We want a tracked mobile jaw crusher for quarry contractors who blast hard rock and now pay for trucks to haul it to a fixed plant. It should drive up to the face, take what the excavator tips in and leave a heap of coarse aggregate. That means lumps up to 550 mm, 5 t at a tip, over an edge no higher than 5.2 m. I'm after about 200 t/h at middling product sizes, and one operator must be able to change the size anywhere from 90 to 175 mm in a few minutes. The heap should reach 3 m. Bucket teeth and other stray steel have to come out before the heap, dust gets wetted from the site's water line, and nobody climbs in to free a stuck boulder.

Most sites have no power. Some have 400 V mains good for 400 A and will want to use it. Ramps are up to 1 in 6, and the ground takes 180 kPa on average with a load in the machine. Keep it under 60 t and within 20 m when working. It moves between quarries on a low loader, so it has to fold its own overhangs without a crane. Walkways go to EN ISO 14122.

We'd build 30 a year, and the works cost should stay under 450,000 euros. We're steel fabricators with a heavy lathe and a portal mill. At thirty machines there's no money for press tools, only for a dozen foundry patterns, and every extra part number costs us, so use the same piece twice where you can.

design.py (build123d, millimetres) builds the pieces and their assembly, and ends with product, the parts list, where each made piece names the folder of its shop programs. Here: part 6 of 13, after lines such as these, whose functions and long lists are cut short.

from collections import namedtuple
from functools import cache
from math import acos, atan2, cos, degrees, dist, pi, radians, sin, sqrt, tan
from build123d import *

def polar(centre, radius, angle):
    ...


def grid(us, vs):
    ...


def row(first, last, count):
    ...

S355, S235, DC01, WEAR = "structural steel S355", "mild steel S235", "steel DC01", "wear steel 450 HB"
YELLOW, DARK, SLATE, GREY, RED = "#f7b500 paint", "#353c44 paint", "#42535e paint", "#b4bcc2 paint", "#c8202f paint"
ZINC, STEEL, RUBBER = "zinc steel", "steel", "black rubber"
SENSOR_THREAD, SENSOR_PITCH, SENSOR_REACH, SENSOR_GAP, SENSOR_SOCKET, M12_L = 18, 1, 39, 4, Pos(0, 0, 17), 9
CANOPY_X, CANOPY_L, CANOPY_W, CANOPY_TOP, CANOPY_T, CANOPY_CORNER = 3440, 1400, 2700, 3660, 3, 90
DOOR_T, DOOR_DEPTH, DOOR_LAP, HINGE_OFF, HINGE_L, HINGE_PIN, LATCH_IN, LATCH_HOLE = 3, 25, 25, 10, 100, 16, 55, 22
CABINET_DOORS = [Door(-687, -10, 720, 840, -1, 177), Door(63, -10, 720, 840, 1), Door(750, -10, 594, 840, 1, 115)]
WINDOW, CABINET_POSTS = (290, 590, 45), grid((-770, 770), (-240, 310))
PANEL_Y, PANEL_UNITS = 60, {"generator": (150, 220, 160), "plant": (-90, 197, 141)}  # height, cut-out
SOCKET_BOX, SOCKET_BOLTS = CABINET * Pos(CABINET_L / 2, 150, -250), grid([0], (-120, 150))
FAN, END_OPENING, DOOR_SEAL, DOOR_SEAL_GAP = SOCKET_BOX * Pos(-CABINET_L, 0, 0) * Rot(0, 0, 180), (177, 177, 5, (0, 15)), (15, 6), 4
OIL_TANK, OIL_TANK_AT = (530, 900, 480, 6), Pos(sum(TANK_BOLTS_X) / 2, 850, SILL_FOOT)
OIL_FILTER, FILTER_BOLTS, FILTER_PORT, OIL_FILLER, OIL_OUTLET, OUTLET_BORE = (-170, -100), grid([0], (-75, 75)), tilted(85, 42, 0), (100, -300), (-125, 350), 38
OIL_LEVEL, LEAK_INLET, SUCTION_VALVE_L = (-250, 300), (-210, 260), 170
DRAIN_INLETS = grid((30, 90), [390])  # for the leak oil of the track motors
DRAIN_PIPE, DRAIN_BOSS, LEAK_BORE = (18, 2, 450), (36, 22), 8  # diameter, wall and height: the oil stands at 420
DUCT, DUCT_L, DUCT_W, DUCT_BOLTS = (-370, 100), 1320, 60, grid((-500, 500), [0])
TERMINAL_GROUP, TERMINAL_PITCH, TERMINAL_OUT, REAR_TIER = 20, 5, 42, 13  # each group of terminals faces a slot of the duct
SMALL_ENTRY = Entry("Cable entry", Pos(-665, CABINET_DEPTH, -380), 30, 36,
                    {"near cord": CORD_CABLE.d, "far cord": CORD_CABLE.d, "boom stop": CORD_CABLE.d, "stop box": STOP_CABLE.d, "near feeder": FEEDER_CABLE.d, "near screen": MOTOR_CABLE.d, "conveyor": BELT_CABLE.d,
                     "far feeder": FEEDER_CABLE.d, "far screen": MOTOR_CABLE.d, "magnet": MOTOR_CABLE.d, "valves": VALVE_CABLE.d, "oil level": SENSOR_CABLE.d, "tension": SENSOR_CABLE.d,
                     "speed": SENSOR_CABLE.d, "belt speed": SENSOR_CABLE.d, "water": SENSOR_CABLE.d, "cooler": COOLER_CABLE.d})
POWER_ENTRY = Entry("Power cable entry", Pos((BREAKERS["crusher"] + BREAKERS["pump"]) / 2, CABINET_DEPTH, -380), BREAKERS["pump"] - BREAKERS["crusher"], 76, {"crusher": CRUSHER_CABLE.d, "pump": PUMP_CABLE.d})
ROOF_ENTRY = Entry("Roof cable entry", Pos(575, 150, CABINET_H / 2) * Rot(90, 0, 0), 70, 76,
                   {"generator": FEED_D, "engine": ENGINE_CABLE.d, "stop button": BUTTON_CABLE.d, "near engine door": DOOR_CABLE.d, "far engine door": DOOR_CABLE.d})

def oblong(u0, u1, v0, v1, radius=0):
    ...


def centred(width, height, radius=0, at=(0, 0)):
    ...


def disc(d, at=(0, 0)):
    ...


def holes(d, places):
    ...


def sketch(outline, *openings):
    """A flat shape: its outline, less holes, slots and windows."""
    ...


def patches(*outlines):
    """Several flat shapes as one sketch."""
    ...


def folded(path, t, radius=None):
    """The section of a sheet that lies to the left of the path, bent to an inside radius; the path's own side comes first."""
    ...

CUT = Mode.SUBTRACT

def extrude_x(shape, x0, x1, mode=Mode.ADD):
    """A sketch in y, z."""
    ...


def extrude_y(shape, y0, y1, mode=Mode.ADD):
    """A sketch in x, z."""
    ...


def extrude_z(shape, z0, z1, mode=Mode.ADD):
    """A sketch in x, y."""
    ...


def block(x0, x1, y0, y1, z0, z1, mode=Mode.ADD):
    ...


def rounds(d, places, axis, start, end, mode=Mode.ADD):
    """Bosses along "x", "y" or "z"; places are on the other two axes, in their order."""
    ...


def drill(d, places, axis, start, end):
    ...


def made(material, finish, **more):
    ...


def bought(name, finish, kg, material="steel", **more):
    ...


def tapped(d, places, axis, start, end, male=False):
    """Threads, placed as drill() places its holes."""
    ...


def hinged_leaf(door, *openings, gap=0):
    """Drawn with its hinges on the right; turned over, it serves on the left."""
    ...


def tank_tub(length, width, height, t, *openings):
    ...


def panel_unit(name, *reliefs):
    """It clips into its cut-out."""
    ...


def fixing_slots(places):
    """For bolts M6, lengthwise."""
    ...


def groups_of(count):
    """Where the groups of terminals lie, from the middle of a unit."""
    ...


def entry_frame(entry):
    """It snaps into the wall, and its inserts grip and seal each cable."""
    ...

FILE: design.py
@bought("slotted wiring duct 60 x 60 with cover", "grey plastic", 0.9, "PVC")
def make_wiring_duct():
    with BuildPart() as piece:
        extrude_x(sketch(*[centred(side, side, at=(-DUCT_W / 2, 0)) for side in (DUCT_W, DUCT_W - 4)]), -DUCT_L / 2, DUCT_L / 2)
        extrude_z(patches(*[centred(13, DUCT_W - 14, at=(u, -DUCT_W / 2 - 2)) for u in groups_of(DUCT_L // TERMINAL_GROUP)]), -DUCT_W, DUCT_W, CUT)
        drill(20, DUCT_BOLTS, "y", -DUCT_W, -DUCT_W / 2)
        extrude_y(fixing_slots(DUCT_BOLTS), -2, 0, CUT)
    return piece.part


@bought("split cable entry frame with fifteen gland inserts, snap-in, IP65", "black plastic", 0.35, "PA6")
def make_cable_entry():
    return entry_frame(SMALL_ENTRY)


@bought("split cable entry frame with two large gland inserts, snap-in, IP65", "black plastic", 0.4, "PA6")
def make_power_cable_entry():
    return entry_frame(POWER_ENTRY)


@bought("split cable entry frame with five gland inserts, snap-in, IP65", "black plastic", 0.45, "PA6")
def make_roof_cable_entry():
    return entry_frame(ROOF_ENTRY)


@bought("snap-in filter fan 24 V 20 W, 180 m3/h, in a dust hood", SLATE, 1.8, "ABS")
def make_filter_fan():
    # It draws from below, and keeps the cabinet above the pressure of the dusty air
    width, height, radius, at = END_OPENING
    with BuildPart() as piece:
        extrude_y(sketch([(0, -150), (60, -150), (60, 150, 10), (0, 180)]), -115, 115)
        block(25, 57, -112, 112, -150, 120, CUT)
        extrude_x(sketch(centred(width - 0.4, height - 0.4, radius, at)), -45, 0)
        extrude_x(sketch(centred(width + 1.2, 30, at=at)), -CANOPY_T - 2, -CANOPY_T)  # barbs
        extrude_x(patches(*[[polar(at, r, start + turn) for r, turn in ((30, 0), (80, 10), (80, 45), (30, 35))] for start in row(0, 300, 6)]), -45, 25, CUT)
    return piece.part


@bought("self-adhesive EPDM foam strip 15 x 6", RUBBER, 0.12, "foam")
def make_door_seal():
    # Round the three openings of the cabinet
    width, t = DOOR_SEAL
    first, last = CABINET_DOORS[0], CABINET_DOORS[-1]
    with BuildPart() as piece:
        for door in CABINET_DOORS:
            extrude_y(sketch(*[centred(door.width + more, door.height + more, at=(door.u, door.z)) for more in (2, 2 - 2 * width)]), -t, 0)
        extrude_y(patches(*[oblong(first.u, last.u, *[first.z + side * (first.height / 2 + 1 - less) for less in (0, width)]) for side in (-1, 1)]), -t, 0)
    return piece.part


@made(DC01, DARK)
def make_operator_panel():
    half = CABINET_DOORS[2].width / 2
    with BuildPart() as piece:
        extrude_z(sketch(folded([(half, CANOPY_T), (half, PANEL_Y + DOOR_T), (-half, PANEL_Y + DOOR_T), (-half, CANOPY_T)], DOOR_T)), -410, 410)
        for z, width, height in PANEL_UNITS.values():
            extrude_y(sketch(centred(width, height, at=(0, z))), PANEL_Y, PANEL_Y + DOOR_T, CUT)
    return piece.part


@bought("generator controller with display and keys, 24 V, clip-in", "#8fb4d9 plastic", 0.8, "PC")
def make_generator_controller():
    return panel_unit("generator", centred(120, 60, 3, (0, 35)), *holes(22, grid(row(-80, 80, 5), [-45])))


@bought("plant controller with 7 inch touch screen, 24 V, clip-in", "#8fb4d9 plastic", 0.8, "PC")
def make_plant_controller():
    return panel_unit("plant", centred(155, 90))


@made(DC01, SLATE)
def make_cabinet_door():
    return hinged_leaf(CABINET_DOORS[0], gap=DOOR_SEAL_GAP)


@made(DC01, SLATE)
def make_window_door():
    return hinged_leaf(CABINET_DOORS[2], centred(*WINDOW), gap=DOOR_SEAL_GAP)


@bought("polycarbonate pane 4 mm, 320 x 620", "clear", 0.94, "PC")
def make_window_pane():
    with BuildPart() as piece:
        extrude_y(sketch(centred(WINDOW[0] + 30, WINDOW[1] + 30, WINDOW[2] + 15)), -4, 0)
    return piece.part


@made(S235, GREY)
def make_window_frame():
    with BuildPart() as piece:
        extrude_y(sketch(centred(WINDOW[0] + 40, WINDOW[1] + 40, WINDOW[2] + 20), centred(*WINDOW)), -4 - CANOPY_T, -4)
    return piece.part


@bought("mains inlet box 400 A with five single-pole sockets, IP65", YELLOW, 14, threads=tapped(10, SOCKET_BOLTS, "x", 0, 20))
def make_socket_box():
    with BuildPart() as piece:
        extrude_y(sketch(oblong(0, 112, -210, 210, 12)), -130, 130)
        extrude_y(sketch(oblong(18, 94, -185, 185, 8)), -130, -90, CUT)
        rounds(46, grid([56], row(-140, 140, 5)), "y", -120, -90)
        drill(10, SOCKET_BOLTS, "x", 0, 20)
    return piece.part


@made(S235, SLATE)
def make_oil_tub():
    with BuildPart() as piece:
        add(tank_tub(*OIL_TANK, disc(OUTLET_BORE, OIL_OUTLET), *holes(DRAIN_PIPE[0] + 1, [LEAK_INLET, *DRAIN_INLETS])))
        drill(SENSOR_THREAD, [OIL_LEVEL], "x", -OIL_TANK[0] / 2, 0)
    return piece.part
